## Background
Stairlift makers who sell through dealers need a drive for the chair's carriage: a right-angle brushless gearmotor with a brake. It turns a pinion that climbs the rack of the stair rail. The dealers install and repair the lifts in people's homes. We build small gear drives with our own machine shop, but we wind no motors and have no thread grinder. This is a middle-priced product, at 5,000 a year.

## Goals
- 60 N m at 32 rpm, and 135 N m for a few seconds, from a 24 V, 400 W motor.
- Carry 1,500 N across the shaft at the pinion. Rider and carriage weigh 170 kg on a 45 degree stair.
- With power off, hold 125 % of rated torque.
- In a power cut, one person releases the brake with one hand and winds the loaded chair uphill with the other, at 30 N or less on a 100 mm hand wheel.
- No more than 60 dB(A) at 1 m.
- 30,000 loaded trips of 45 s without regreasing, and no grease on the carpet.
- Dealers reach brake and electrics without opening the greased space.

## Constraints
- At most 340 mm long, 180 mm high and 175 mm along the output shaft, cable plugs excluded; at most 8 kg.
- The motor lies level, along the carriage.
- The carriage plate holds the drive by three M10 screws on an 85 mm circle about the output axis: one straight above, two at 45 degrees below. The pinion sits on the opposite side, its middle about 121 mm from the plate.
- The pinion has 80 mm pitch diameter and a 33 mm long, 28 mm keyed bore, and is held by a circlip. The hand wheel has an 8 mm bore with a flat.
- The lift's controller supplies three phases at up to 50 A and 24 V for the brake, and reads three Hall signals and a thermistor.
- Duty S3 25 %, indoors, up to 40 °C, finger-safe (IP20).
- The lift is built to EN 81-40 and has its own overspeed safety gear.

The designer's answer:

**Ninety-four to one in 180 mm of height**

The rider and carriage pull down the rail with 170 × 9.81 × sin 45° = 1,180 N, which is 47 N m on the 40 mm pinion radius. The 60 N m rating corresponds to 1,500 N, and the 135 N m peak to 3.4 kN. At 32 rpm, a 3,000 rpm motor needs a reduction of about 94.

A single worm stage would be simplest. With 94 teeth of module 1.5 the wheel is 141 mm across and its centre lies about 78 mm from the worm. From wheel top to the underside of a 104 mm motor that is already 200 mm, before any walls. Bevel and spur gears would lose less power, but need three stages and put a spur or bevel mesh at motor speed, where noise is hardest to control.

I choose a worm first and a spur pair second. The single-start worm drives a 23-tooth bronze wheel at 31 mm centres. A 13-tooth pinion on the same layshaft drives a 53-tooth gear. The ratio is 23 × 53/13 = 93.8. The worm wheel then carries only 15 N m rated and 34 N m at the peak.

The worm's lead angle is 7.4°. At a friction of 0.08 it passes on 60 % of the power, and with the spur pair 58 %. The motor's 1.27 N m gives 1.27 × 93.8 × 0.58 = 69 N m, and its 2.8 N m peak gives 152. At a friction of 0.10 these fall to 62 and 138. At 0.12, possible at a cold start, the peak is about 126.

That lead angle doesn't lock reliably, so a brake must hold the chair. On the output it would need at least 75 N m. On the motor shaft a 2 N m spring-applied unit holds 2 × 93.8 = 188 N m, even without friction. It holds through the gears, which is acceptable because the lift has its own overspeed gear.

**Shafts that carry the teeth**

We buy the wheel, because a throated one needs a hob of the worm's own size. The worm is cut on the motor shaft, in 16MnCr5, hardened and polished. At peak it pushes along its axis with 34 N m / 23.2 mm = 1.47 kN. A 6203 in the motor flange takes this in both directions, against a shoulder one way and a 3 mm steel retainer the other. A needle cup carries the worm's tip. The rear 6001 floats on a wave washer, so heat can lengthen the shaft.

A throated wheel must stand centred on the worm. A selected shim behind the layshaft's bearing in the case sets that, in 0.05 mm steps; another in the cover sets end play. The pinion is one piece with its shaft. Its tooth roots are 20.1 mm across, so a 17 mm bore would leave 1.6 mm of wall. At peak the tooth force is about 3 kN on an 11.5 mm face: 3,000/(11.5 × 1.75) × 4 for tooth form is 600 MPa at the root, which calls for case-hardened steel.

The wheel's key alone would press the bronze with over 200 MPa at peak, so a 0.04 mm press fit shares the torque.

The 42CrMo4 output shaft runs in a 6006 near the pinion and a 6005 69.5 mm further in. The pinion overhangs the first by 36.5 mm, so the 6006 sees 1,500 × 106/69.5 = 2.3 kN, and about 2.8 with the gear's force. Bending in the 30 mm journal is 55 N m, or 21 MPa. The seal runs on a separate hard sleeve, because the 6006 must pass over that end first.

**The load hangs on three screws**

Plate and pinion lie on opposite sides, so the rated pull tips the drive with 1,500 N × 121 mm = 182 N m. The lower two screws are 60 mm apart, and each can see 3 kN, or 6.8 at the peak. The load also crosses the joint between case and cover, which has seven M5 screws and two dowels.

Case and cover are die-cast A380, which 5,000 a year supports. Casting gives the ribs, hubs and posts almost free, but asks for draft, even walls and cored bosses. Bearing seats, joint faces and threads are machined. The cover's flat roof is 5 mm thick. Two posts continue inside as cored bosses, each tied to bosses of the wall by two 4 mm ribs that pass 2 mm above the output gear.

**A motor that opens from the back**

I could cast the motor housing with the gear case. But a 128 mm deep bore with 1° draft grows 2.2 mm per side, all to be machined, and the whole case would have to be heated to fit the stator. A separate aluminium extrusion has constant walls, and its four ribs hold the long M4 tie screws.

The bought stator is 94 mm across and shrinks into a 93.9 mm seat. Aluminium outgrows steel by about 0.1 mm over 90 K there, so the grip lasts to about 110 °C; a set screw in the stator's keyway holds it beyond that. The rear bearing's bracket shrinks in from the other end, in the same heat. Its 12.5 mm hole guides the shaft when the tube goes on: 0.27 mm of play against a 0.7 mm magnet gap.

Brake, Hall board and magnet ring sit behind the bracket, under a cast end plate. Two sockets under the tube take the cables: M20 for three 4 mm² phase leads at 21 A rated and 46 A peak, M16 for signals and brake. The leads pass through windows in the bracket, and a guard keeps them off the brake disc. A handle through a slot releases the brake and springs back.

**Putting it together**

Needle cup, worm seal and dowels go into the case first. The shafts are lowered in together, already in mesh, since the output gear lies between worm wheel and pinion bearing. The worm then screws itself into the wheel, and the retainer follows. After greasing, the cover closes on flange sealant. The rotor and rear bearing go on the shaft, and the tube slides over with stator and bracket. Two of the four tie screws fix it at once. Brake, board and plugs are fitted in sight from the open end.

For service, two tie screws free the end plate. The other two must stay in, because the brake holds the chair through the tube: if it turns, the chair runs down. So they seat on the tube itself, by 4 mm spacers in two notches of the end plate, and red paint over their heads warns the dealer off. At 1 kN each and a friction of 0.15 they hold the tube with 2 × 1,000 × 0.15 × 0.05 = 15 N m, against the brake's 2. Even then the chair must be propped before the brake itself comes off.

**Against the brief**

- 60 N m at 32 rpm: met by calculation at a worm friction of 0.08, with 69 N m. At 0.10 the 62 N m leaves only 2 for the drag of bearings and seals, which must still be worked out.
- 135 N m: missed at a cold start. The motor reaches it at a friction of 0.08, with 152 N m, but not at 0.12, where it must give 135/(93.8 × 0.48) = 3.0 N m at about 46 × 3.0/2.8 = 49 A, which its maker must confirm; to be tested from a cold start, and on the cover, which then carries 3.4 kN. The smallest bearing margin is the layshaft's 6001, an estimated 1.9 kN against a static rating of 2.36. In a warm drive that jams, 3.0 N m would become 3.0 × 93.8 × 0.58 = 163 N m and load it with 1.9 × 163/135 = 2.3 kN, so bearing and cover must be checked at that torque before the motor's peak is raised.
- 1,500 N at the pinion: met by shaft and bearings, with 21 MPa of bending against some 400 that 42CrMo4 endures before notches, and 2.8 kN against the 6006's static rating of 8.3. The cover's roof around the posts is the weak spot; to be load-tested, also for fatigue over 30,000 pulls.
- Holding 75 N m: met, 188 N m.
- Hand winding: met. Even at a friction of 0.12, since the worm turns slowly, it takes 47/(93.8 × 0.48) = 1.0 N m, or 21 N on the wheel, of 30 allowed.
- Size: met, 306 mm long of 340, 161 high of 180 over the release knob and 156 of 175 along the shaft.
- Mass: met on an estimate of 7 kg, of 8.
- Plate, pinion and hand wheel: met, with three M10 posts, a keyed 28 mm shaft with its circlip groove, and an 8 mm stub with a flat.
- Controller: met at 46 A peak, with three Hall signals and a thermistor. The 49 A for 3.0 N m leaves under 1 A, so the current must be measured in the cold-start test.
- Duty: a climb loses about 180 W, so 45 W on average. Roughly 0.09 m² of surface at 10 W/m²K gives 50 K of rise; to be tested. In a 40 °C room the tube then reaches 90 °C beside the release knob and would burn a hand, so a nylon guard of 45 × 70 mm stands between them, 4 mm off the tube, and is fitted for that test. Its two steel screws bring out the tube's heat, and their heads lie only 1.3 mm below its face, where a fingertip can reach them, so plastic caps must close their wells. Guard and knob must be measured there too, since the knob's steel rod brings out the brake's heat and a hand holds it all the while the chair is wound up.
- Noise: to be tested.
- 30,000 trips: to be tested, since wear of the bronze wheel decides it.
- Grease: two lip seals, sealant and a membrane vent; to be tested over the same trips.
- Service access: met for the plugs; the greased space stays closed. Board and brake can't come off yet, because the magnet ring is glued to the shaft outside them and is wider than their bores. It needs a fixing that a dealer can undo.
- IP20: met at the release slot, whose 6 mm keep out the 12 mm test finger. Not met at the hand wheel's stub, which turns at 3,000 rpm outside the end plate, with a flat that can catch; it needs a cap that comes off for winding. Carpet fluff could enter the slot and reach the brake, the price of a simple hand release, so a nylon shield rides on the release stirrup just inside the tube. It overlaps the slot by at least 2 mm throughout the stroke, and clears the tube by at least 0.6 mm, so that the handle still springs back. At rest the gap widens to 2.3 mm toward the end plate. Fluff that gets through that gap is to be looked for after the 30,000 trips.
- EN 81-40: the chair's 0.13 m/s is within its 0.15. Its rules for gears and brake must be worked through before release.
- Middle price: not costed. The bought wheel, motor set and brake, and the shim gauging, are where I would look first.

The model that follows lacks the two caps on the hand guard, the stub's cap, the magnet ring's new fixing, and the motor's higher peak, which its maker, the cold-start test and the check of bearing and cover have to settle.

design.py (build123d, millimetres) builds the pieces and their assembly, and ends with product, the parts list, where each made piece names the folder of its shop programs. Its other words: bodies: what moves as one, the first standing still; joins: how the copies of a body hold; joints: a tree, each at 0 in the pose drawn; holds_by: the pair that keeps a setting, or hand, or load; flexible: thin and springy; stops: copies that meet at the end of a range; couples: gears, screws, belts and cables; cables: drawn only; order: each copy with the way it comes from, and how far; show: about six seconds of the product at work; stands: false if it is held, hung or bolted down; mounted: what a wall, door or bench holds; part_of: the larger machine; yearly: how many are made in a year; spec: the ratings, loads, sizes and flows of such a product; lead: screwed in along its way; drives: what moves each axis; tools: tool points with their payload; tolerances: datums, sizes and fits that matter, by piece. Part 1 of 3:

FILE: design.py
"""Brushless stairlift gearmotor, 24 V 400 W: a worm stage and a spur stage, 94 to 1, 60 N m at 32 rpm."""
import math

from build123d import *


# Gearbox pieces: origin on the motor axis in the flange face, X along the motor, Y up, Z toward the cover.
# Motor pieces: the same origin, Z along the motor toward the gears, Y up.
# Brake and board: origin in the brake's mounting face, Z toward the stub, X toward the hand release.
STOCK, CORE_STOCK = 0.5, 0.8  # on cast faces and in cored seats that are machined
LEAD_IN, SMALL_LEAD_IN = 0.5, 0.3
CENTRE_DEPTH = 2.5  # 60 degree centre holes for grinding
DRAFT, DEEP_DRAFT, CORE_DRAFT = 1, 1.5, 2
WALL, FLOOR, RIB = 4, 3.5, 3
EDGE_R, BLEND_R = 1, 1.5
PRESS, SLIP = 0.01, 0.04  # on a shaft's diameter: k5 and a free fit
HEAVY_PRESS = 0.04  # needle cup, worm wheel and seal sleeve
SHRINK = 0.1  # stator and bearing bracket: the tube goes on at 120 C, and keeps its grip to 110 C
PITCH = {3: 0.5, 4: 0.7, 5: 0.8, 8: 1.25, 10: 1.5, 16: 1.5, 20: 1.5}
DRILL_POINT = 140

# Gearing
LAY, OUT = (43, 31), (101, 20)
MESH_LINE = math.degrees(math.atan2(OUT[1] - LAY[1], OUT[0] - LAY[0]))
PRESSURE_ANGLE = 20
WORM_MODULE, WHEEL_TEETH, LEAD_ANGLE, WHEEL_BACKLASH = 2, 23, 7.5, 0.12
SPUR_MODULE, PINION_TEETH, GEAR_TEETH, SPUR_BACKLASH = 1.75, 13, 53, 0.08
PINION_SHIFT, GEAR_SHIFT = 0.5, 0.29  # in modules
WORM_CENTRES = LAY[1]
WHEEL_PITCH_D = WORM_MODULE * WHEEL_TEETH / math.cos(math.radians(LEAD_ANGLE))
WORM_PITCH_D = 2 * WORM_CENTRES - WHEEL_PITCH_D
WORM_LEAD = math.pi * WHEEL_PITCH_D / WHEEL_TEETH
WORM_D, WORM_ROOT_D, TIP_CLEARANCE = 19.4, 10.6, 0.4
WORM_ROOT_W = WORM_LEAD / 2 - (WORM_PITCH_D - WORM_ROOT_D) * math.tan(math.radians(PRESSURE_ANGLE))
HOB_R, THROAT_R = WORM_D / 2 + TIP_CLEARANCE, WORM_ROOT_D / 2 + TIP_CLEARANCE  # the wheel's roots and tips, from the worm's axis

# Bearings and seals (bore, outside, width) and where each begins along its axis
FRONT_BEARING, FRONT_BEARING_Z = (17, 40, 12), -7  # 6203
REAR_BEARING, REAR_BEARING_Z = (12, 28, 8), -77  # 6001
NEEDLE_BEARING, NEEDLE_Z = (10, 14, 10), 61.5  # HK 1010
LAY_BEARING, LAY_BEARING_Z = (12, 28, 8), -18.5  # 6001: 1.9 kN at the peak torque, static rating 2.36
PINION_BEARING, PINION_BEARING_Z = (15, 35, 11), 22.5  # 6202: 2.8 kN at the peak torque, static rating 3.75
MAIN_BEARING, MAIN_BEARING_Z = (30, 55, 13), -33  # 6006
CAP_BEARING, CAP_BEARING_Z = (25, 47, 12), 37  # 6005
WORM_SEAL, WORM_SEAL_Z = (22, 35, 5), 5.5
OUTPUT_SEAL, OUTPUT_SEAL_Z = (38, 52, 7), -44  # DIN 3760; goes in from outside
OUTPUT_SEAL_FLOOR = OUTPUT_SEAL_Z + OUTPUT_SEAL[2]
RAMP_ANGLE, WORM_RAMP_L, SLEEVE_RAMP_L = 20, 3.5, 4.5  # lead-ins for the lips, to DIN 3760
SEAL_SQUEEZE, LIP_SQUEEZE = 0.15, 0.3  # on the radius
END_FLOAT = 0.3  # of the output shaft
# Shims to DIN 988 (bore, outside, usual thickness) behind the layshaft's outer rings, picked at assembly in steps of 0.05:
# the one in the case centres the wheel's throat on the worm, the one in the cover leaves 0.05 of end play at most
LAY_SHIM, PINION_SHIM, SHIM_PLAY = (20, LAY_BEARING[1], 0.3), (25, PINION_BEARING[1], 0.3), 0.1
LAY_SEAT_FLOOR, PINION_SEAT_L = LAY_BEARING_Z - LAY_SHIM[2], PINION_BEARING[2] + PINION_SHIM[2]
CIRCLIPS = {15: (14.3, 1, 19), 17: (16.2, 1, 21)}  # DIN 471, by shaft: groove, thickness, outside
CLIP_GROOVE_W = 1.1

# Outline of case and cover
NOSE_R, BELLY_R, HEEL_X, HEEL_R, WAIST_R = 34.5, 55, 14, 6, 20
BROW_R, BROW_X, BROW_END, BROW_ROOT_R = 66, 30.5, 49, 36
BROW_END_WALL = 8  # takes in the screw bosses
CASE_FACE = COVER_FACE = 18.5  # metal to metal, with anaerobic flange sealant


def polar(r, angle, about=(0, 0)):
    return about[0] + r * math.cos(math.radians(angle)), about[1] + r * math.sin(math.radians(angle))


BROW_SCREW_ANGLE, BROW_DOWEL_ANGLE = 57, 81
POCKET_SCREWS = [(23, -26.5), (39, 66.5), (77.5, 79), polar(58.5, BROW_SCREW_ANGLE, OUT)]
BELLY_SCREW_R, BELLY_SCREW_ANGLES, BELLY_EAR_R, BELLY_SCREW_FLOOR = 56, (0, 300, 245), 5.5, 26
BELLY_SCREWS = [polar(BELLY_SCREW_R, angle, OUT) for angle in BELLY_SCREW_ANGLES]
COVER_SCREWS = [*POCKET_SCREWS, *BELLY_SCREWS]
COVER_SCREW_L, COVER_THREAD_L, COVER_HOLE_D, SCREW_BOSS_R, HEEL_BOSS_R = 20, 12.5, 5.5, 4.8, 6.5
DOWELS, DOWEL_D, DOWEL_L, DOWEL_DEPTH = [polar(60.5, BROW_DOWEL_ANGLE, OUT), (56, -29.5)], 4, 12, 6.5
DOWEL_PILOT, DOWEL_PRESS_D, DOWEL_SLIP_D = 3.8, 3.98, 4.02

# Gear cover
COVER_TOP, BEVEL_Z, BEVEL_R = 36, 25.5, 57
COVER_ROOF = 5  # the flat round the drum leads the rider's load from the walls to the posts
DRUM_TOP, DRUM_R, DRUM_FOOT_R, FOOT_BLEND = 45, 50, 53, 0.8
CAP_TOP, CAP_R, CAP_FOOT_R = 53, 27, 29.5
BOSS_TOP, BOSS_R = 37.5, 12
POST_TOP, POST_D, POST_CIRCLE_R, POST_ANGLES, POST_DRAFT, POST_BLEND = 58, 19.5, 42.5, (90, 225, 315), 3, 4
POST_THREAD, POST_THREAD_L, POST_RECESS_D, POST_RECESS_L = 10, 18, 11, 2
POST_ROOT_BLENDS = (2, POST_BLEND)  # where the first two posts stand out of the drum onto the flat
POST_FOOT, POST_FOOT_R, POST_PIN_R = 32, 9, 3.3
POSTS = [polar(POST_CIRCLE_R, angle, OUT) for angle in POST_ANGLES]
# The two posts that stand off the wall run on inside as cored bosses, each tied by two ribs to bosses of the wall
STAYS = {POSTS[0]: POCKET_SCREWS[2:], POSTS[1]: (BELLY_SCREWS[2], DOWELS[1])}
STAY_W, STAY_EDGE, STAY_CORE_R = 4, 23.5, 5.2
POCKET_D, POCKET_FLOORS, POCKET_WALL = 10.4, (28.5, 28.5, 27.5, 27.5), 2.8
NOTCH_R, NOTCH_CENTRE, NOTCH_FLOOR = 9.8, 47, 29
CAP_HUB_R, PINION_HUB_R, CAP_RELIEF_R, PINION_RELIEF_R = 28, 21, 19, 11.5
DRUM_RIB_ANGLES = (45, 130, 195, 270)

# Gear case
CASE_BACK, NOSE_BACK, RIM_BACK, BODY_R = -14, -23, 11, 59
LUG_W, LUG_BACK, LUG_SLOPE = 8.5, 1, 3
LUGS = [((POCKET_SCREWS[2][0], OUT[1]), 90), (OUT, BROW_DOWEL_ANGLE), (OUT, BROW_SCREW_ANGLE)]
HUMP_W, HUMP_TOP = 16, 71
BOSS_CORE_TIP = 1.5  # the deep bosses are cored from behind: (place, radius, mouth)
BOSS_CORES = [(POCKET_SCREWS[0], 4, CASE_BACK), (polar(1, 270, POCKET_SCREWS[1]), 2.5, NOSE_BACK), (DOWELS[1], 2, CASE_BACK), (polar(1, 90, BELLY_SCREWS[2]), 2, CASE_BACK)]
TROUGH_R, TROUGH_END, LAY_HUB_R, LAY_RELIEF_R = 21, 75.5, 18, 10.5
MAIN_HUB_R, SEAL_HUB_R, MAIN_RELIEF_R, HUB_END, HUB_HOLE_D = 32, 31, 24.5, OUTPUT_SEAL_Z, 44
BREATHER, BREATHER_THREAD, BREATHER_THREAD_L, BREATHER_BOSS_R, BREATHER_SEAT = (73, 62), 8, 7, 7, -18
BACK_RIB_ANGLES, BACK_RIB_R = (25, 65, 110, 250, 295, 335), 50
PILLAR_HALF, PILLAR_TOP, PILLAR_L, PILLAR_HOLE_D, NEEDLE_SPOT_D = 10, 9.3, 12, 11, 17.5
PILLAR = (NEEDLE_Z + PILLAR_L / 2 - STOCK, 0)
NEEDLE_PILOT, NEEDLE_PILOT_PAST = 13.4, 0.6
FLANGE_T, EAR_T, EAR_SPREAD, EAR_STEP, SCOOP_FLOOR = 12.5, 5.8, 17, 22, 18
GUSSET_FOOT, GUSSET_TOP = 11.5, 50.5  # fills the wedge between flange and nose, where the die would be a knife edge
FRONT_HUB_R, FLANGE_POCKET_R, FLANGE_POCKET_L, WORM_HOLE_D = 23.5, 44, 8.5, 29
EAR_BAY_R, EAR_BAY_REACH, SPIGOT_GAP_R = 20, 49, 17
SPIGOT_L, SHIELD_SEAT_L = 3, 3.2
RETAINER_R, RETAINER_T, RETAINER_BORE, RETAINER_SCREW_R, RETAINER_SCREW_L = 32, 3, 33, 26, 10
RETAINER_ANGLES = (90, 210, 330)

# Motor
TUBE_R, TUBE_L = 52, 128
TUBE_BORE, BRACKET_SEAT_D = 91, 93
RIB_R, RIB_W, RIB_STEP_R, RIB_STEP_W, RIB_ANGLE = 58, 8.6, 53, 13, 40
RIB_ANGLES = [RIB_ANGLE + 90 * k for k in range(4)]
TIE_R, TIE_L = 53.3, 139.5
M4_HOLE_D, M4_THREAD_L = 4.5, 9.5
TIE_HEAD_D, TIE_HEAD_H, TIE_CROWN_R = 8, 2.8, 2.2
TIE_SHANK_D, TIE_THREAD_L, TIE_RECESS = 3.55, 14, (4, 0.9, 1.8)
TIES = [polar(TIE_R, angle) for angle in RIB_ANGLES]
SHIELD_TIES, TUBE_TIES = TIES[::2], TIES[1::2]  # the second pair seats on the tube, and keeps it clamped when the end shield comes off
TIE_BAY_R = 5  # the end shield's notches round that pair
WASHER_T = 0.8
COVER_LOCK_WASHER, TIE_LOCK_WASHER = (5.1, 8.8, 1.6), (4.1, 7, 1.2)  # DIN 7980: bore, outside, thickness
SHIELD_T = 4
SHIELD_BACK = -TUBE_L - SHIELD_T
TIE_SPACER = (4.3, 8, SHIELD_T)
TIE_HEAD = SHIELD_BACK - WASHER_T - TIE_LOCK_WASHER[2]
SHIELD_HOLE_D = 8.5
BRACKET_BACK, BRACKET_FRONT, BRACKET_RIM_R, BRACKET_HUB_R, BRACKET_RELIEF_R, BRACKET_HOLE_D = -82, -69, 43.2, 17.5, 10, 12.5
BRACKET_D, BRACKET_WEB = BRACKET_SEAT_D + SHRINK, BRACKET_BACK + FLOOR
BRACKET_SCREW_Z, BRACKET_SCREW_R = -74, 45  # an M4 set screw in a dimple takes the brake's torque
WINDOW_R, WINDOW_W, WINDOW_ARC, GUARD_R, GUARD_END = 39, 6, 44, 34.7, -93
WAVE_WASHER = (21, 27.6, 1)
REAR_SEAT_FLOOR = REAR_BEARING_Z - WAVE_WASHER[2]
REAR_RELIEF_FLOOR = REAR_SEAT_FLOOR - 1
STATOR_D, STATOR_BORE, STACK_Z, STACK_L, SLOTS = 94, 52, -65, 40, 12
TUBE_SEAT_D = STATOR_D - SHRINK
STATOR_SCREW_L, STATOR_KEYWAY_W, STATOR_KEYWAY_R = 6, 4.2, 45.5  # an M4 set screw in the stator's keyway holds it when hot
SPIGOT_D = TUBE_SEAT_D - 0.1
YOKE_R, TOOTH_W, SHOE_T, SLOT_MOUTH, COIL_RS, COIL_W, COIL_HEAD = 41.5, 7, 2, 2.5, (29, 40), 14.5, 10
WINDING_BACK = STACK_Z - COIL_HEAD - 1
THERMISTOR_D, THERMISTOR_L = 3, 16
THERMISTOR = (2 - COIL_RS[1], (COIL_W + THERMISTOR_D) / 2)
ROTOR_D, MAGNET_T, POLES = 50.6, 3, 8
RING_D, RING_Z, RING_L = 32, -127, 4
BRAKE_D, BRAKE_Z, BRAKE_L, BRAKE_SCREW_R, BRAKE_SCREW_L, BRAKE_ANGLES = 64, -85, 28, 27.5, 35, (0, 120, 240)
BRAKE_PLATE_T, BRAKE_DISC_D, BRAKE_DISC_T, BRAKE_HUB_D, BRAKE_HUB_L, BRAKE_GAP = 3, 45, 4, 20, 15, 0.15
BRAKE_PILOT_D, SLIDING_KEY_PLAY = BRAKE_D + 0.1, 0.06
RELEASE_TURN, RELEASE_SWING, RELEASE_Z = 30, 8, 21  # the hand release: from the sockets, its stroke, its pivot on the brake
STIRRUP_RS, STIRRUP_W, STIRRUP_PIN_D, STIRRUP_PIN_R, STIRRUP_BOSS_R = (33.5, 36), 8, 5, 28.5, 43
HANDLE_D, HANDLE_THREAD_L, HANDLE_R, KNOB_D = 5, 7, 70, 14
RELEASE_SLOT_W, RELEASE_SLOT_L = 6, 12.5
RELEASE_SLOT_Z = BRAKE_Z - RELEASE_Z - HANDLE_D / 2 - 0.1 + RELEASE_SLOT_L / 2
# The slot's shield, in the stirrup's frame: its rear slopes inward, so that it clears the tube when the handle swings
SLOT_SHIELD_R, SLOT_SHIELD_W = 45.7, 14
SLOT_SHIELD_SIDE = [(STIRRUP_BOSS_R, -14), (46.7, -14), (46.7, -7.3), (44.2, 11), (STIRRUP_BOSS_R, 11)]
# The hand guard between tube and knob: its faces' distance from the motor axis, its size and middle (around, along), its feet along the tube
HAND_GUARD_RS, HAND_GUARD_W, HAND_GUARD_L, HAND_GUARD_MIDDLE = (56, 58.5), 45, 70, (7.5, -97)
HAND_GUARD_FEET, HAND_GUARD_FOOT_R, HAND_GUARD_WELL_R, HAND_GUARD_SEAT_R, HAND_GUARD_SCREW_L = (-119, -86), 6.3, 4.5, 55, 8
STANDOFF_L, BOARD_D, BOARD_BORE, BOARD_T, BOARD_SCREW_R, BOARD_ANGLES = 6, 60, 18, 1.6, 25, (30, 150, 270)
STANDOFF_THREAD_L, BOARD_HOLE_D = 5, 3.2
BOARD_Z = BRAKE_L + STANDOFF_L
HEADER_R, HEADER_DEPTH, HEADER_H, PIN_PITCH, PLUG_OUT = 19, 7.6, 4.8, 2, 2  # JST PH
PIN_INSET, PIN_W, PIN_L, PIN_HOLE_D = 1.35, 0.5, 3.4, 0.75  # its solder pins, through the board
SIGNAL_HEADER, BRAKE_HEADER, THERMISTOR_HEADER = (8, 90), (2, 180), (3, 210)  # poles, angle on the board
SOCKET_ANGLE, SOCKET_SEAT_R, SOCKET_THREAD_L = 255, 50.4, 4  # under the tube, clear of rack and rail
POWER_SOCKET, SIGNAL_SOCKET = (20, -93, 25), (16, -116, 20)  # thread, place along the tube, spot face

# Shafts: (diameter, from, to); keys to DIN 6885: (width, height, length, depth in the shaft, middle)
STUB_D, STUB_END = 8, -143.5
STUB_FLAT, STUB_FLAT_L = 1, 10  # for the hand wheel
BRAKE_SEAT_D, ROTOR_SEAT_D, NECK_D, COLLAR_END, WORM_L = 12, 15, 10.4, 17, 24
WORM_FROM, WORM_TO = LAY[0] - WORM_L / 2, LAY[0] + WORM_L / 2
WORM_STEPS = [
    (STUB_D, STUB_END, RING_Z - 0.5),
    (BRAKE_SEAT_D - SLIP, RING_Z - 0.5, REAR_BEARING_Z - 1),  # runs in the bracket's hole 8 before the magnets reach the stator, and guides it over them
    (REAR_BEARING[0] + PRESS, REAR_BEARING_Z - 1, REAR_BEARING_Z + REAR_BEARING[2]),
    (ROTOR_SEAT_D - SLIP, REAR_BEARING_Z + REAR_BEARING[2], STACK_Z + STACK_L),  # its face is 14.4 across; a 6001 asks for 14
    (FRONT_BEARING[0] + PRESS, STACK_Z + STACK_L, FRONT_BEARING_Z + FRONT_BEARING[2]),
    (WORM_SEAL[0], FRONT_BEARING_Z + FRONT_BEARING[2], COLLAR_END),
    (NECK_D, COLLAR_END, WORM_FROM),
    (WORM_D, WORM_FROM, WORM_TO),
    (NEEDLE_BEARING[0], WORM_TO, NEEDLE_Z + NEEDLE_BEARING[2]),
]
WORM_GROOVES = [(CIRCLIPS[15][0], STACK_Z - CLIP_GROOVE_W, CLIP_GROOVE_W), (CIRCLIPS[17][0], FRONT_BEARING_Z - CLIP_GROOVE_W, CLIP_GROOVE_W)]
ROTOR_KEY, BRAKE_KEY = (5, 5, 25, 3, STACK_Z + STACK_L / 2), (4, 4, 40, 2.5, BRAKE_Z - 21)  # the brake's key also clocks the encoder magnet

PINION_FROM, PINION_TO, WHEEL_D, WHEEL_W, WHEEL_BORE, WHEEL_HUB_D, WHEEL_BACK = 9, 21.5, 52, 12, 17, 30, -7
LAY_STEPS = [
    (LAY_BEARING[0] + PRESS, LAY_BEARING_Z, LAY_BEARING_Z + LAY_BEARING[2]),
    (WHEEL_BORE + HEAVY_PRESS, LAY_BEARING_Z + LAY_BEARING[2], PINION_FROM),
    (SPUR_MODULE * (PINION_TEETH + 2 + 2 * PINION_SHIFT), PINION_FROM, PINION_TO),
    (PINION_BEARING[0] + 5, PINION_TO, PINION_BEARING_Z),
    (PINION_BEARING[0] + PRESS, PINION_BEARING_Z, PINION_BEARING_Z + PINION_BEARING[2]),
]
WHEEL_STEPS = [(WHEEL_HUB_D, WHEEL_BACK, -WHEEL_W / 2), (WHEEL_D, -WHEEL_W / 2, WHEEL_W / 2), (WHEEL_HUB_D, WHEEL_W / 2, PINION_FROM)]
LAY_GROOVE = (CIRCLIPS[17][0], WHEEL_BACK - CLIP_GROOVE_W, CLIP_GROOVE_W)
WHEEL_KEY = (5, 5, 14, 3, (WHEEL_BACK + PINION_FROM) / 2)

OUTPUT_D, OUTPUT_END, OUTPUT_CHAMFER = 28, -97.5, 1.2
OUTPUT_GROOVE = (26.6, -82, 1.6)  # DIN 471, 28 x 1.5
GEAR_FROM, GEAR_TO, GEAR_BORE, GEAR_HUB_D, GEAR_HUB_FROM, GEAR_HUB_TO = 10, 21.5, 30, 46, 3, 33
GEAR_STEPS = [(GEAR_HUB_D, GEAR_HUB_FROM, GEAR_FROM), (SPUR_MODULE * (GEAR_TEETH + 2 + 2 * GEAR_SHIFT), GEAR_FROM, GEAR_TO), (GEAR_HUB_D, GEAR_TO, GEAR_HUB_TO)]
SHOULDER_D, SPACER_D = 36, 32
SLEEVE_BORE, SLEEVE_END = MAIN_BEARING[0] + PRESS - HEAVY_PRESS, HUB_END - 3
SLEEVE_STEPS = [(OUTPUT_SEAL[0], SLEEVE_END, MAIN_BEARING_Z)]
OUTPUT_STEPS = [
    (OUTPUT_D, OUTPUT_END, SLEEVE_END + 0.5),
    (MAIN_BEARING[0] + PRESS, SLEEVE_END + 0.5, MAIN_BEARING_Z + MAIN_BEARING[2]),
    (SHOULDER_D, MAIN_BEARING_Z + MAIN_BEARING[2], GEAR_HUB_FROM),
    (GEAR_BORE - SLIP, GEAR_HUB_FROM, GEAR_HUB_TO - 0.5),
    (CAP_BEARING[0] + PRESS, GEAR_HUB_TO - 0.5, CAP_BEARING_Z + CAP_BEARING[2]),
]
SPACER_BORE, SPACER_STEPS = 25.1, [(SHOULDER_D, GEAR_HUB_TO, GEAR_HUB_TO + 2.5), (SPACER_D, GEAR_HUB_TO + 2.5, CAP_BEARING_Z)]
GEAR_KEY, OUTPUT_KEY = (8, 7, 25, 4, (GEAR_HUB_FROM + GEAR_HUB_TO) / 2), (8, 7, 28, 4, -63)
KEY_ROOF = 0.3

MOTOR_PLANE = Plane((0, 0, 0), x_dir=(0, 0, -1), z_dir=(1, 0, 0))  # the motor's frame within the gear case


# ---------------------------------------------------------------- sketches and features

def lean(height, angle=DRAFT):
    return abs(height) * math.tan(math.radians(angle))


def radial(at=(0, 0), angle=0, frame=Plane.XY):
    """The plane of (radius, height) through a point of a frame."""
    return Plane(frame.location * Pos(*at) * Rot(0, 0, angle) * Rot(90, 0, 0))


def outline(corners, plane=Plane.XY):
    """A closed sketch through corners (u, v) or (u, v, radius)."""
    with BuildSketch(plane) as sketch:
        Polygon(*[corner[:2] for corner in corners], align=None)
        for u, v, *radius in corners:
            if any(radius):
                fillet(sketch.vertices().sort_by_distance((u, v, 0))[0], radius[0])
    return sketch.sketch


def turned(corners, at=(0, 0), frame=Plane.XY, mode=Mode.ADD):
    """Revolves a profile of (radius, height) about the upright through a point."""
    plane = radial(at, 200, frame)
    revolve(outline(corners, plane), Axis(plane.origin, plane.y_dir), mode=mode)


def peg(r, tip, root, at=(0, 0), frame=Plane.XY, mode=Mode.ADD, draft=CORE_DRAFT, corner=0):
    """A cast boss or cored hole of radius r at its tip, growing toward its root."""
    turned([(0, tip), (r, tip, corner), (r + lean(root - tip, draft), root), (0, root)], at, frame, mode)


def rib(corners, at, angle, frame=Plane.XY, width=RIB, mode=Mode.ADD):
    """A radial rib with drafted flanks; its first corner lies at its root."""
    plane, root = radial(at, angle, frame), corners[0][1]
    tip = max((corner[1] for corner in corners), key=lambda z: abs(z - root))
    tip += math.copysign(1, tip - root)
    foot = width / 2 + lean(tip - root, CORE_DRAFT)
    with BuildPart() as blade:
        extrude(outline(corners, plane), width, both=True)
        flanks = outline([(-foot, root), (foot, root), (width / 2, tip), (-width / 2, tip)], radial(at, angle + 90, frame))
        extrude(flanks, 2 * BROW_R, both=True, mode=Mode.INTERSECT)
    add(blade.part, mode=mode)


def seat(d, mouth, floor, at=(0, 0), frame=Plane.XY):
    """A bored seat with its lead-in."""
    inward = math.copysign(LEAD_IN, floor - mouth)
    turned([(0, mouth), (d / 2 + LEAD_IN, mouth), (d / 2, mouth + inward), (d / 2, floor), (0, floor)], at, frame, Mode.SUBTRACT)


def drill_end(d, mouth, end, pilot=None):
    """Pilot size, shoulder and tip of the drilled hole under a thread or a reamed length."""
    inward, past = math.copysign(1, end - mouth), 1 if pilot else 2 * PITCH[d]
    pilot = pilot or d - PITCH[d]
    return pilot, end + inward * past, end + inward * (past + lean(pilot / 2, 90 - DRILL_POINT / 2))


def blind_hole(d, mouth, end, at, frame=Plane.XY, pilot=None):
    """A tapped hole, or with a pilot size a reamed one."""
    pilot, shoulder, tip = drill_end(d, mouth, end, pilot)
    turned([(0, mouth), (d / 2, mouth), (d / 2, end), (pilot / 2, end), (pilot / 2, shoulder), (0, tip)], at, frame, Mode.SUBTRACT)


def sleeve(bore, d, z0, z1, mode=Mode.ADD):
    turned([(bore / 2, z0), (d / 2, z0), (d / 2, z1), (bore / 2, z1)], mode=mode)


def lead_in(d, neighbour):
    """A low shoulder takes a smaller chamfer, so that a face is left to stop on; a step between two fits is all chamfer."""
    return LEAD_IN if d - neighbour > 5.5 else min(SMALL_LEAD_IN, (d - neighbour) / 2)


def step_corners(steps):
    """The (radius, height) outline of a stepped shaft, with a lead-in on every outside corner."""
    corners, sizes = [], [0, *(step[0] for step in steps), 0]
    for (d, z0, z1), before, after in zip(steps, sizes, sizes[2:]):
        first, last = lead_in(d, before), lead_in(d, after)
        corners += [(d / 2 - first, z0), (d / 2, z0 + first)] if d > before else [(d / 2, z0)]
        corners += [(d / 2, z1 - last), (d / 2 - last, z1)] if d > after else [(d / 2, z1)]
    return [corner for corner, last in zip(corners, [(0, 0), *corners]) if math.dist(corner, last) > 0.001]


def stepped(steps, bore=0, grooves=()):
    """A turned shaft with its centre holes, or a hub with its bore; grooves are (diameter, from, width)."""
    z0, z1, r = steps[0][1], steps[-1][2], bore / 2
    mouth, depth = (r + LEAD_IN, LEAD_IN) if bore else (lean(CENTRE_DEPTH, 30), CENTRE_DEPTH)
    turned([*step_corners(steps), (mouth, z1), (r, z1 - depth), (r, z0 + depth), (mouth, z0)])
    for d, z, width in grooves:
        sleeve(d, d + 3, z, z + width, Mode.SUBTRACT)


def seal_ramp(d, end, length):
    """The cone that leads a lip onto its track; length runs from the end toward the track."""
    turned([(d / 2 - lean(length, RAMP_ANGLE), end), (d / 2 + 1, end), (d / 2 + 1, end + length), (d / 2, end + length)], mode=Mode.SUBTRACT)


def keyseat(key, shaft_d):
    width, height, length, depth, middle = key
    with BuildSketch(Plane.YZ.offset(shaft_d / 2 - depth)) as slot:
        with Locations((0, middle)):
            SlotOverall(length, width, rotation=90)
    return slot.sketch


def keyway_reach(key, bore):
    return bore / 2 + key[1] - key[3] + KEY_ROOF


def keyway(key, bore, play=0):
    """The broached way through a hub."""
    Box(keyway_reach(key, bore), key[0] + play, 4 * TUBE_L, align=(Align.MIN, Align.CENTER, Align.CENTER), mode=Mode.SUBTRACT)


def tooth_gaps(teeth, shift, z):
    """The gaps of an involute spur gear at height z; a tooth stands on +X."""
    pitch_r, pressure = SPUR_MODULE * teeth / 2, math.radians(PRESSURE_ANGLE)
    base_r, root_r, over_r = pitch_r * math.cos(pressure), pitch_r + (shift - 1.25) * SPUR_MODULE, pitch_r + (shift + 1.2) * SPUR_MODULE
    width = math.pi * SPUR_MODULE / 2 + SPUR_BACKLASH - 2 * shift * SPUR_MODULE * math.tan(pressure)

    def half_gap(r):
        roll = math.acos(min(base_r / r, 1))
        return math.degrees(width / 2 / pitch_r + math.tan(roll) - roll - math.tan(pressure) + pressure)

    start_r = max(base_r, root_r)
    radii = [start_r + (over_r - start_r) * (k / 5) ** 1.5 for k in range(6)]
    with BuildSketch() as gap:
        with BuildLine():
            left, right = ([polar(r, side * half_gap(r)) for r in radii] for side in (1, -1))
            roots = [polar(root_r, side * half_gap(start_r)) for side in (1, -1)] if base_r > root_r else []
            Spline(*right)
            ThreePointArc(right[-1], (over_r, 0), left[-1])
            Spline(*left[::-1])
            Polyline(left[0], *roots, right[0])
        make_face()
    with BuildSketch(Plane.XY.offset(z)) as gaps:
        with PolarLocations(0, teeth, 180 / teeth):
            add(gap.sketch)
    return gaps.sketch


def wheel_flank(z, side):
    """One side of a worm wheel's gap at height z, from root to tip: the worm's section there is a rack, and rolls on the pitch circle."""
    tip = math.sqrt(HOB_R ** 2 - z ** 2)
    root_r, over_r = WORM_CENTRES - tip, WHEEL_D / 2 + 0.15

    def crossing(r, turn):
        """The angle on the wheel at which the rack's flank crosses radius r, when it does so at turn from the line of centres."""
        h = WORM_CENTRES - r * math.cos(turn)
        half = WORM_LEAD / 4 + WHEEL_BACKLASH / 2 - (math.hypot(h, z) - WORM_PITCH_D / 2) * lean(1, PRESSURE_ANGLE)
        along = side * half + WORM_LEAD * math.atan2(z, h) / math.tau
        return math.degrees(turn + 2 * (along - r * math.sin(turn)) / WHEEL_PITCH_D)

    radii = [root_r + (over_r - root_r) * (k / 9) ** 1.3 for k in range(10)]
    return [polar(r, side * max(side * crossing(r, math.acos(root_r / r) * k / 60) for k in range(-60, 61))) for r in radii]


def wheel_gap(z):
    with BuildSketch(Plane.XY.offset(z)) as gap:
        with BuildLine():
            left, right = wheel_flank(z, 1), wheel_flank(z, -1)
            for _, *flank in (left, right):
                add(Edge.make_spline([Vector(point) for point in flank], parameters=list(range(len(flank)))))
            RadiusArc(right[-1], left[-1], -WHEEL_D / 2)
            Polyline(left[1], left[0], right[0], right[1])
        make_face()
    return gap.sketch


def gearbox_plan(z, inset=0, nose=True):
    """The belly round the output gear, the heel under the worm and the nose round the worm wheel."""
    left, bottom = HEEL_X + inset, OUT[1] - BELLY_R + inset
    with BuildSketch(Plane.XY.offset(z)) as plan:
        add(outline([(left, bottom, HEEL_R - inset), (OUT[0], bottom), (OUT[0], OUT[1] + BROW_ROOT_R + 2), (LAY[0], OUT[1] + BROW_ROOT_R + 2), (left, LAY[1])]))
        with Locations(OUT):
            Circle(BELLY_R - inset)
        if nose:
            with Locations(LAY):
                Circle(NOSE_R - inset)
            fillet(plan.vertices().sort_by_distance((left, LAY[1] / 2, 0))[0], WAIST_R)
    return plan.sketch


def brow(section, inset=0, end_bevel=False):
    """The raised top of the gearbox: a section run along the top and round the output axis, its ends drafted from its first corner."""
    z, away = section[0][1], math.copysign(1, section[-1][1] - section[0][1])
    slope = away * lean(1, CORE_DRAFT if inset else DRAFT)
    end = Vector(*polar(1, BROW_END - 90))
    with BuildPart() as part:
        face = outline(section, radial(OUT, 90))
        extrude(face, OUT[0] - BROW_X + 1, dir=(-1, 0, 0))
        revolve(face, Axis((*OUT, 0), (0, 0, -1)), 92 - BROW_END)
        split(bisect_by=Plane((BROW_X + inset, 0, z), z_dir=(-1, 0, slope)), keep=Keep.BOTTOM)
        split(bisect_by=Plane(Vector(*OUT, z) - end * inset, z_dir=end + Vector(0, 0, slope)), keep=Keep.BOTTOM)
        if end_bevel:
            split(bisect_by=Plane((*OUT, BEVEL_Z), z_dir=end + Vector(0, 0, 1)), keep=Keep.BOTTOM)
        if not inset:
            rim = part.faces().sort_by(Axis.X)[0].edges()
            fillet([edge for edge in rim if abs(edge.center().Z - z) > 1 and edge.center().Y > OUT[1] + BROW_ROOT_R + 1], 0.8 * EDGE_R)
    return part.part


def eared_disc(plane, ears=4):
    """The outline of motor flange and end shield: the tube's circle, blended into an ear at each rib or at every second one."""
    with BuildSketch(plane) as disc:
        Circle(TUBE_R)
        with PolarLocations(0, ears, RIB_ANGLE):
            add(outline([polar(TUBE_R - 0.5, -EAR_SPREAD), (RIB_R, -RIB_W / 2, 3), (RIB_R, RIB_W / 2, 3), polar(TUBE_R - 0.5, EAR_SPREAD)]))
        roots = [v for v in disc.vertices() if abs(math.hypot(v.X, v.Y) - TUBE_R) < 0.01 and abs(v.Y) > 1]
        fillet(roots, 15)
    return disc.sketch


# ---------------------------------------------------------------- gear cover

def notch(grow=0):
    """The bay in the drum, over the fifth screw."""
    with BuildPart() as bay:
        with BuildSketch(Plane.XY.offset(CAP_TOP)):
            with Locations(polar(NOTCH_CENTRE + NOTCH_R, 0, OUT)):
                SlotCenterToCenter(2 * NOTCH_R, 2 * (NOTCH_R + grow + lean(CAP_TOP - NOTCH_FLOOR, CORE_DRAFT)))
        extrude(amount=NOTCH_FLOOR - grow - CAP_TOP, taper=CORE_DRAFT)
        fillet(bay.edges().group_by(Axis.Z)[0], EDGE_R + grow / 2)
    return bay.part


def screw_bay(angle):
    """The scallop in the cover's side that takes the head of a belly screw"""
    with BuildPart() as bay:
        with BuildSketch(Plane.XY.offset(CAP_TOP)):
            with Locations(polar(BELLY_SCREW_R + POCKET_D / 2, angle, OUT)):
                SlotCenterToCenter(POCKET_D, POCKET_D + 2 * lean(CAP_TOP - BELLY_SCREW_FLOOR), rotation=angle)
        extrude(amount=BELLY_SCREW_FLOOR - CAP_TOP, taper=DRAFT)
    return bay.part


def cover_skin():
    """The outside of the cover, solid."""
    base = COVER_FACE - STOCK
    drum_slope = (DRUM_FOOT_R - DRUM_R) / (DRUM_TOP - COVER_TOP)
    with BuildPart() as post_rib:
        inner, outer = CAP_R - 0.5, POST_CIRCLE_R - POST_D / 2 + 1
        rib([(inner, DRUM_TOP - 1), (outer, DRUM_TOP - 1), (outer, POST_TOP - 1.5), (inner, CAP_TOP - 2)], (0, 0), 0)
        fillet(post_rib.faces().sort_by(Axis.Z)[-1].edges().sort_by(SortBy.LENGTH)[-2:], EDGE_R)
    with BuildPart() as drum:
        sleeve(0, 4 * OUT[0], COVER_TOP, DRUM_TOP)
        for at in POSTS:
            peg(POST_D / 2, POST_TOP, COVER_TOP, at, draft=POST_DRAFT)
        fillet([e for e in drum.edges().filter_by(GeomType.CIRCLE) if e.radius < POST_D and abs(e.center().Z - DRUM_TOP) < 0.01], POST_BLEND)
        turned([(0, COVER_TOP), (DRUM_FOOT_R, COVER_TOP), (DRUM_R - drum_slope * (CAP_TOP - DRUM_TOP), CAP_TOP), (0, CAP_TOP)], OUT, mode=Mode.INTERSECT)
        side = drum.faces().filter_by(GeomType.CONE).sort_by(SortBy.AREA)[-1]
        fillet(side.edges().filter_by_position(Axis.Z, DRUM_TOP - 0.1, CAP_TOP - 0.1), EDGE_R)
        for at in POSTS:
            peg(POST_D / 2, POST_TOP + STOCK, COVER_TOP, at, draft=POST_DRAFT + 0.2)
        turned([(0, DRUM_TOP - 1), (CAP_FOOT_R + 4, DRUM_TOP - 1), (CAP_FOOT_R, DRUM_TOP, 2), (CAP_R, CAP_TOP, EDGE_R), (0, CAP_TOP)], OUT)
        with Locations(OUT), Locations(*[Rot(0, 0, angle) for angle in POST_ANGLES]):
            add(post_rib.part)
    with BuildPart() as skin:
        extrude(gearbox_plan(base), COVER_TOP - base, taper=DRAFT)
        fillet(skin.edges().group_by(Axis.Z)[-1], EDGE_R)
        add(brow([(BROW_ROOT_R, base), (BROW_R, base), (BROW_R - lean(BEVEL_Z - base, CORE_DRAFT), BEVEL_Z, EDGE_R), (BEVEL_R, COVER_TOP, EDGE_R), (BROW_ROOT_R, COVER_TOP)], end_bevel=True))
        add(drum.part)
        foot, toe = DRUM_FOOT_R + 0.02, DRUM_FOOT_R + 0.8 * FOOT_BLEND
        turned([(DRUM_R, COVER_TOP - 1), (toe, COVER_TOP - 1), (toe, COVER_TOP), (foot, COVER_TOP, FOOT_BLEND), (foot - 0.6, COVER_TOP + 1.2), (DRUM_R, COVER_TOP + 1.2)], OUT)
        turned([(0, COVER_TOP - 1), (BOSS_R + 2, COVER_TOP - 1), (BOSS_R + 2, COVER_TOP), (BOSS_R + 0.4, COVER_TOP, FOOT_BLEND), (BOSS_R, BOSS_TOP, EDGE_R), (0, BOSS_TOP)], LAY)
        root = POST_D / 2 + lean(POST_TOP + STOCK - COVER_TOP, POST_DRAFT + 0.2) + 0.05
        for at, blend in zip(POSTS, POST_ROOT_BLENDS):
            top = COVER_TOP + blend + 1
            turned([(0, COVER_TOP - 1), (root + blend, COVER_TOP - 1), (root + blend, COVER_TOP), (root, COVER_TOP, blend), (root - 0.5, top), (0, top)], at)
        for at, angle in zip(BELLY_SCREWS, BELLY_SCREW_ANGLES):
            add(screw_bay(angle), mode=Mode.SUBTRACT)
            peg(BELLY_EAR_R, BELLY_SCREW_FLOOR, base, at)
        add(notch(), mode=Mode.SUBTRACT)
        for at, floor in zip(POCKET_SCREWS, POCKET_FLOORS):
            peg(POCKET_D / 2, floor, COVER_TOP + 1, at, mode=Mode.SUBTRACT)
        for at in POSTS:
            peg(POST_PIN_R, POST_TOP - POST_THREAD_L - 2.5, POST_TOP + 1, at, mode=Mode.SUBTRACT)
    return skin.part


def cover_room():
    """The inside of the cover as cast"""
    base, roof, drum_roof = COVER_FACE - STOCK, COVER_TOP - COVER_ROOF, DRUM_TOP - FLOOR
    lay_floor, cap_floor = PINION_BEARING_Z + PINION_BEARING[2], CAP_BEARING_Z + CAP_BEARING[2]
    with BuildPart() as room:
        extrude(gearbox_plan(base, WALL), roof - base, taper=CORE_DRAFT)
        fillet(room.edges().group_by(Axis.Z)[-1], EDGE_R)
        add(brow([(BROW_ROOT_R, base), (BROW_R - 5, base), (BROW_R - 5.3, BEVEL_Z, 2), (BEVEL_R - 2, roof, 2), (BROW_ROOT_R, roof)], BROW_END_WALL))
        hub = [(CAP_HUB_R + 0.3, drum_roof, BLEND_R), (CAP_HUB_R, CAP_BEARING_Z), (0, CAP_BEARING_Z)]
        turned([(0, roof), (DRUM_FOOT_R - WALL, roof), (DRUM_R - FLOOR, drum_roof, BLEND_R), *hub], OUT)
        for angle in DRUM_RIB_ANGLES:
            rib([(CAP_HUB_R - 1, DRUM_TOP), (DRUM_R, DRUM_TOP), (DRUM_R, roof + 1), (CAP_HUB_R - 1, CAP_BEARING_Z + 1)], OUT, angle, mode=Mode.SUBTRACT)
        peg(PINION_HUB_R, PINION_BEARING_Z, DRUM_TOP, LAY, mode=Mode.SUBTRACT)
        for at in POSTS:
            peg(POST_FOOT_R, STAY_EDGE if at in STAYS else POST_FOOT, DRUM_TOP, at, mode=Mode.SUBTRACT)
        for post, bosses in STAYS.items():
            for boss in bosses:
                way = Vector(boss) - Vector(post)
                stay = [(0, DRUM_TOP), (way.length, DRUM_TOP), (way.length, STAY_EDGE), (0, STAY_EDGE)]
                rib(stay, post, math.degrees(math.atan2(way.Y, way.X)), width=STAY_W, mode=Mode.SUBTRACT)
            peg(STAY_CORE_R, POST_FOOT, base, post, corner=BLEND_R)
        for at in POCKET_SCREWS:
            peg(POCKET_D / 2 + POCKET_WALL, base, COVER_TOP, at, mode=Mode.SUBTRACT)
            peg(2, BEVEL_Z + 1, base, at)
        for at in BELLY_SCREWS:
            peg(POCKET_D / 2 + POCKET_WALL, BELLY_SCREW_FLOOR - POCKET_WALL, DRUM_TOP, at, mode=Mode.SUBTRACT)
        for at in (BELLY_SCREWS[2], *DOWELS):
            peg(SCREW_BOSS_R, base, COVER_TOP, at, mode=Mode.SUBTRACT)
        add(notch(FLOOR), mode=Mode.SUBTRACT)
        peg(PINION_BEARING[1] / 2 - CORE_STOCK, lay_floor - STOCK, base, LAY)
        peg(PINION_RELIEF_R, lay_floor + 1, base, LAY, corner=0.6)
        behind_seat = [(-5.5, roof - 1), (5.5, roof - 1), (5, drum_roof, BLEND_R), (-5, drum_roof, BLEND_R)]
        rib(behind_seat, polar(PINION_RELIEF_R + 1.7, MESH_LINE, LAY), MESH_LINE + 90, width=4)
        peg(CAP_BEARING[1] / 2 - CORE_STOCK, cap_floor - STOCK, base, OUT)
        peg(CAP_RELIEF_R, cap_floor + 1, base, OUT, corner=0.6)
    return room.part


def make_gear_cover():
    with BuildPart() as cover:
        add(cover_skin())
        add(cover_room(), mode=Mode.SUBTRACT)
        split(bisect_by=Plane.XY.offset(COVER_FACE), keep=Keep.TOP)
        split(bisect_by=Plane.XY.offset(POST_TOP), keep=Keep.BOTTOM)
        seat(PINION_BEARING[1], PINION_BEARING_Z, PINION_BEARING_Z + PINION_SEAT_L, LAY)
        seat(CAP_BEARING[1], CAP_BEARING_Z, CAP_BEARING_Z + CAP_BEARING[2] + END_FLOAT, OUT)
        with Locations(*[(*at, COVER_FACE) for at in COVER_SCREWS]):
            Cylinder(COVER_HOLE_D / 2, 2 * (COVER_TOP - COVER_FACE), mode=Mode.SUBTRACT)
        for at in DOWELS:
            blind_hole(DOWEL_SLIP_D, COVER_FACE, COVER_FACE + DOWEL_DEPTH, at, pilot=DOWEL_PILOT)
            seat(DOWEL_SLIP_D, COVER_FACE, COVER_FACE + 1, at)
        for at in POSTS:
            blind_hole(POST_THREAD, POST_TOP, POST_TOP - POST_THREAD_L, at)
        with Locations(*[(*at, POST_TOP) for at in POSTS]):
            Cylinder(POST_RECESS_D / 2, 2 * POST_RECESS_L, mode=Mode.SUBTRACT)
    return cover.part


# ---------------------------------------------------------------- gear case

def flange_front(z):
    """How far the motor flange reaches toward the gears at height z: it is drafted both ways from the parting."""
    return FLANGE_T - lean(z - CASE_FACE - STOCK)


def case_skin():
    """The outside of the case, solid."""
    top = CASE_FACE + STOCK
    with BuildPart() as flange:
        extrude(eared_disc(MOTOR_PLANE.offset(-STOCK)), FLANGE_T + 1)
        side = [(-1, RIB_R), (-1, -RIB_R), *[(flange_front(z), z) for z in (-RIB_R, top, RIB_R)]]
        extrude(outline(side, Plane.XZ), RIB_R, both=True, mode=Mode.INTERSECT)
        peg(LAY[0] - EAR_T - 0.6, SCOOP_FLOOR, RIB_R, LAY, mode=Mode.SUBTRACT, draft=DRAFT)
        step = [(EAR_T + 0.4, EAR_STEP), (2 * FLANGE_T, EAR_STEP), (2 * FLANGE_T, RIB_R), (EAR_T + 0.4 - lean(RIB_R - EAR_STEP), RIB_R)]
        extrude(outline(step, Plane.XZ.offset(-LAY[1])), RIB_R, dir=(0, 1, 0), mode=Mode.SUBTRACT)
        bottom = OUT[1] - BELLY_R + 2
        web = [(FLANGE_T - 3, bottom), (HEEL_X + HEEL_R, bottom), (HEEL_X + HEEL_R, OUT[1]), (FLANGE_T - 3, OUT[1])]
        extrude(outline(web, Plane.XY.offset(SCOOP_FLOOR)), CASE_BACK + 2 - SCOOP_FLOOR, taper=DRAFT)
        gusset = [(FLANGE_T - 2, GUSSET_FOOT), (HEEL_X + 3, GUSSET_FOOT), (HEEL_X + 3, GUSSET_TOP), (FLANGE_T - 2, GUSSET_TOP - 1.5)]
        extrude(outline(gusset, Plane.XY.offset(SCOOP_FLOOR)), NOSE_BACK + 1 - SCOOP_FLOOR, taper=DRAFT)
    with BuildPart() as hump:
        left, right = BROW_X + 0.4, BROW_X + HUMP_W
        extrude(outline([(left, LAY[1]), (right, LAY[1]), (right, HUMP_TOP, 4), (left, HUMP_TOP, 4)]), NOSE_BACK, taper=DRAFT)
        fillet(hump.edges().group_by(Axis.Z)[0], BLEND_R)
    with BuildPart() as trough:
        turned([(0, EAR_T), (TROUGH_R, EAR_T), (TROUGH_R, TROUGH_END - 1, 2), (0, TROUGH_END)], frame=MOTOR_PLANE)
        split(bisect_by=Plane.XY, keep=Keep.BOTTOM)
    with BuildPart() as lugs:
        for at, angle in LUGS:
            rib([(BELLY_R, RIM_BACK + 2), (BROW_R + 1, RIM_BACK + 2), (BROW_R + 1, -FLOOR), (BELLY_R, -FLOOR)], at, angle, width=LUG_W)
        crown = [(BROW_ROOT_R, top), (BROW_R, top), (BROW_R - lean(top - LUG_BACK), LUG_BACK, EDGE_R)]
        add(brow([*crown, (BODY_R - 1, LUG_BACK - LUG_SLOPE, EDGE_R), (BROW_ROOT_R, LUG_BACK - LUG_SLOPE)]), mode=Mode.INTERSECT)
    with BuildPart() as skin:
        extrude(gearbox_plan(top, nose=False), CASE_BACK - top, taper=DRAFT)
        fillet(skin.edges().group_by(Axis.Z)[0], BLEND_R)
        rim = [(BROW_ROOT_R, top), (BROW_R, top), (BROW_R - lean(top - RIM_BACK), RIM_BACK, EDGE_R), (BODY_R, RIM_BACK, EDGE_R)]
        add(brow([*rim, (BODY_R - lean(RIM_BACK - CASE_BACK), CASE_BACK, BLEND_R), (BROW_ROOT_R, CASE_BACK)]))
        add(lugs.part)
        turned([(0, top), (NOSE_R, top), (NOSE_R - lean(top - NOSE_BACK), NOSE_BACK, 3), (0, NOSE_BACK)], LAY)
        add(hump.part)
        add(trough.part)
        add(flange.part)
        for at in BELLY_SCREWS:
            peg(BELLY_EAR_R, LUG_BACK, top, at, draft=DRAFT, corner=BLEND_R)
        peg(BREATHER_BOSS_R, BREATHER_SEAT - STOCK, CASE_BACK + 1, BREATHER)
        peg(BREATHER_THREAD / 2 - 1.3, CASE_BACK + FLOOR, BREATHER_SEAT - 1, BREATHER, mode=Mode.SUBTRACT)
        turned([(0, CASE_BACK + 1), (MAIN_HUB_R + 0.8, CASE_BACK + 1), (SEAL_HUB_R, HUB_END, BLEND_R), (0, HUB_END)], OUT)
        peg(OUTPUT_SEAL[1] / 2 - CORE_STOCK, OUTPUT_SEAL_FLOOR - STOCK, HUB_END - 1, OUT, mode=Mode.SUBTRACT)
        for angle in BACK_RIB_ANGLES:
            rib([(MAIN_HUB_R - 1, CASE_BACK + 1), (BACK_RIB_R + 1, CASE_BACK + 1), (MAIN_HUB_R - 1, MAIN_BEARING_Z)], OUT, angle)
        for at, r, back in BOSS_CORES:
            peg(r, BOSS_CORE_TIP, back - 1, at, mode=Mode.SUBTRACT, corner=EDGE_R)
        under_pillar = [(1.5 - PILLAR_HALF, NOSE_BACK), (PILLAR_HALF - 1.5, NOSE_BACK), (PILLAR_HALF - 3, -PILLAR_HALF, 2), (3 - PILLAR_HALF, -PILLAR_HALF, 2)]
        rib(under_pillar, PILLAR, 90, width=PILLAR_L / 2, mode=Mode.SUBTRACT)
        peg(STATOR_D / 2 + STOCK, -SPIGOT_L, 0, frame=MOTOR_PLANE)
        peg(RETAINER_R, FRONT_BEARING_Z - STOCK, 0, frame=MOTOR_PLANE)
    return skin.part

def case_room():
    """The inside of the case as cast"""
    top, floor, deep = CASE_FACE + STOCK, CASE_BACK + FLOOR, NOSE_BACK + FLOOR
    with BuildPart() as well:
        turned([(0, top), (NOSE_R - WALL, top), (NOSE_R - WALL - lean(top - deep, DEEP_DRAFT), deep, BLEND_R), (0, deep)], LAY)
        turned([(0, HEEL_X + 5), (TROUGH_R - WALL, HEEL_X + 6, BLEND_R), (TROUGH_R - WALL, PILLAR[0]), (0, PILLAR[0])], frame=MOTOR_PLANE)
        peg(LAY_HUB_R, floor, NOSE_BACK, LAY, mode=Mode.SUBTRACT)
        peg(MAIN_HUB_R + 0.5, floor, NOSE_BACK, OUT, mode=Mode.SUBTRACT)
    with BuildPart() as room:
        extrude(gearbox_plan(top, WALL, nose=False), floor - top, taper=DEEP_DRAFT)
        fillet(room.edges().group_by(Axis.Z)[0], EDGE_R)
        inner = BODY_R - FLOOR
        add(brow([(BROW_ROOT_R, top), (inner, top), (inner - lean(top - floor, CORE_DRAFT), floor, BLEND_R), (BROW_ROOT_R, floor)], BROW_END_WALL))
        add(well.part)
        peg(HEEL_BOSS_R, top, CASE_BACK, COVER_SCREWS[0], mode=Mode.SUBTRACT)
        for at in (*POCKET_SCREWS[1:], BELLY_SCREWS[2], DOWELS[1]):
            peg(SCREW_BOSS_R, top, CASE_BACK, at, mode=Mode.SUBTRACT)
        for at in COVER_SCREWS:
            peg(1.5, CASE_FACE - COVER_THREAD_L + 1, top, at)
        for at in DOWELS:
            peg(1.4, CASE_FACE - DOWEL_DEPTH, top, at)
        pillar = [(-PILLAR_HALF - 1, NOSE_BACK), (PILLAR_HALF + 1, NOSE_BACK), (PILLAR_HALF, PILLAR_TOP, 7), (-PILLAR_HALF, PILLAR_TOP, 7)]
        rib(pillar, PILLAR, 90, width=PILLAR_L, mode=Mode.SUBTRACT)
        peg(LAY_BEARING[1] / 2 - CORE_STOCK, LAY_SEAT_FLOOR + STOCK, floor + 1, LAY)
        peg(LAY_RELIEF_R, LAY_BEARING_Z - 1, floor, LAY, corner=0.6)
        peg(MAIN_BEARING[1] / 2 + CORE_STOCK, MAIN_BEARING_Z + MAIN_BEARING[2], floor + 1, OUT)
        peg(MAIN_BEARING[1] / 2 - CORE_STOCK, MAIN_BEARING_Z + STOCK, floor, OUT)
        peg(MAIN_RELIEF_R, MAIN_BEARING_Z - 1, floor, OUT, corner=0.6)
        peg(HUB_HOLE_D / 2, OUTPUT_SEAL_FLOOR - STOCK, floor, OUT)
    return room.part


def flange_room():
    """What the slide forms from the motor's side, round the bearing hub"""
    face = FRONT_BEARING_Z - STOCK
    with BuildPart() as room:
        turned([(0, face - 1), (FLANGE_POCKET_R + 0.6, face - 1), (FLANGE_POCKET_R, FLANGE_POCKET_L, BLEND_R), (0, FLANGE_POCKET_L)], frame=MOTOR_PLANE)
        for angle in RIB_ANGLES:
            peg(EAR_BAY_R, FLANGE_POCKET_L - 0.5, face, polar(EAR_BAY_REACH - EAR_BAY_R, angle), MOTOR_PLANE, corner=BLEND_R)
            peg(SPIGOT_GAP_R, -STOCK, face, polar(FLANGE_POCKET_R, angle), MOTOR_PLANE)
        in_web = [(-14, FLANGE_POCKET_L - 1), (8, FLANGE_POCKET_L - 1), (7.5, HEEL_X + 1, BLEND_R), (-13.5, HEEL_X + 1, BLEND_R)]
        rib(in_web, (0, -FRONT_HUB_R - 1), 0, MOTOR_PLANE, 9)
        behind_scoop = [(-RIB_R, GUSSET_FOOT), (FLOOR - SCOOP_FLOOR, GUSSET_FOOT), (FLOOR - SCOOP_FLOOR, RIB_R), (-RIB_R, RIB_R)]
        extrude(outline(behind_scoop, MOTOR_PLANE.offset(FLANGE_T)), 1.5 - FLANGE_T, taper=3, mode=Mode.SUBTRACT)
        peg(FRONT_HUB_R, face, COLLAR_END, frame=MOTOR_PLANE, mode=Mode.SUBTRACT)
        for angle in RETAINER_ANGLES:
            peg(4.5, face, FLANGE_T, polar(RETAINER_SCREW_R, angle), MOTOR_PLANE, Mode.SUBTRACT)
            rib([(RETAINER_SCREW_R, FLANGE_T), (TUBE_R, FLANGE_T), (TUBE_R, -1), (RETAINER_SCREW_R, -1)], (0, 0), angle, MOTOR_PLANE, mode=Mode.SUBTRACT)
        for at in (TIES[0], *TIES[2:]):
            peg(1.3, EAR_T + 1, -STOCK, at, MOTOR_PLANE)
    return room.part


def worm_core():
    """The slide's stepped pin, which cores the three seats of the worm shaft"""
    face = FRONT_BEARING_Z - STOCK - 1
    with BuildPart() as pin:
        peg(FRONT_BEARING[1] / 2 - CORE_STOCK, FRONT_BEARING_Z + FRONT_BEARING[2] - STOCK, face, frame=MOTOR_PLANE)
        peg(WORM_SEAL[1] / 2 - CORE_STOCK, WORM_SEAL_Z + WORM_SEAL[2] - STOCK, face, frame=MOTOR_PLANE)
        peg(WORM_HOLE_D / 2, HEEL_X + 2 * WALL, face, frame=MOTOR_PLANE)
        peg(PILLAR_HOLE_D / 2, NEEDLE_Z + PILLAR_L + 1, face, frame=MOTOR_PLANE)
    return pin.part


def spigot(face, end, frame=Plane.XY):
    """Faces a flange and leaves the pilot for the motor tube, with its lead-in."""
    r, out = SPIGOT_D / 2, math.copysign(LEAD_IN, end - face)
    turned([(r, face), (RIB_R + 2, face), (RIB_R + 2, end), (r - LEAD_IN, end), (r, end - out)], frame=frame, mode=Mode.SUBTRACT)


def make_gear_case():
    with BuildPart() as case:
        add(case_skin())
        for room in (case_room(), flange_room(), worm_core()):
            add(room, mode=Mode.SUBTRACT)
        with BuildSketch(Plane.XY.offset(CASE_FACE)):
            with Locations(LAY):
                Circle(NOSE_R + 1)
            with Locations((HEEL_X - 1, 0)):
                Rectangle(2 * OUT[0], 2 * OUT[0], align=(Align.MIN, Align.CENTER))
        extrude(amount=2 * STOCK, mode=Mode.SUBTRACT)
        seat(LAY_BEARING[1], CASE_BACK + FLOOR, LAY_SEAT_FLOOR, LAY)
        seat(MAIN_BEARING[1], MAIN_BEARING_Z + MAIN_BEARING[2], MAIN_BEARING_Z, OUT)
        seat(OUTPUT_SEAL[1], HUB_END, OUTPUT_SEAL_FLOOR, OUT)
        with Locations(Plane((*BREATHER, BREATHER_SEAT - STOCK), z_dir=(0, 0, -1))):
            CounterBoreHole(BREATHER_THREAD / 2, BREATHER_BOSS_R + 0.5, STOCK, 3 * FLOOR)
        for at in COVER_SCREWS:
            blind_hole(5, CASE_FACE, CASE_FACE - COVER_THREAD_L, at)
        for at in DOWELS:
            blind_hole(DOWEL_PRESS_D, CASE_FACE, CASE_FACE - DOWEL_L / 2, at, pilot=DOWEL_PILOT)
            seat(DOWEL_PRESS_D, CASE_FACE, CASE_FACE - 1, at)
        spigot(0, -SPIGOT_L, MOTOR_PLANE)
        peg(RETAINER_R, FRONT_BEARING_Z, FRONT_BEARING_Z - 1, frame=MOTOR_PLANE, mode=Mode.SUBTRACT)
        bearing_floor = FRONT_BEARING_Z + FRONT_BEARING[2]
        seat(FRONT_BEARING[1], FRONT_BEARING_Z, bearing_floor, frame=MOTOR_PLANE)
        seat(WORM_SEAL[1], bearing_floor, WORM_SEAL_Z + WORM_SEAL[2], frame=MOTOR_PLANE)
        peg(NEEDLE_SPOT_D / 2, NEEDLE_Z, WORM_TO, frame=MOTOR_PLANE, mode=Mode.SUBTRACT, draft=0)
        seat(NEEDLE_BEARING[1] - HEAVY_PRESS, NEEDLE_Z, NEEDLE_Z + NEEDLE_BEARING[2], frame=MOTOR_PLANE)
        seat(NEEDLE_PILOT, NEEDLE_Z, NEEDLE_Z + NEEDLE_BEARING[2] + NEEDLE_PILOT_PAST, frame=MOTOR_PLANE)
        for angle in RETAINER_ANGLES:
            blind_hole(4, FRONT_BEARING_Z, FRONT_BEARING_Z + M4_THREAD_L, polar(RETAINER_SCREW_R, angle), MOTOR_PLANE)
        with BuildSketch(MOTOR_PLANE):
            with Locations(*TIES):
                Circle(2)
        extrude(amount=FLANGE_T, mode=Mode.SUBTRACT)
    return case.part
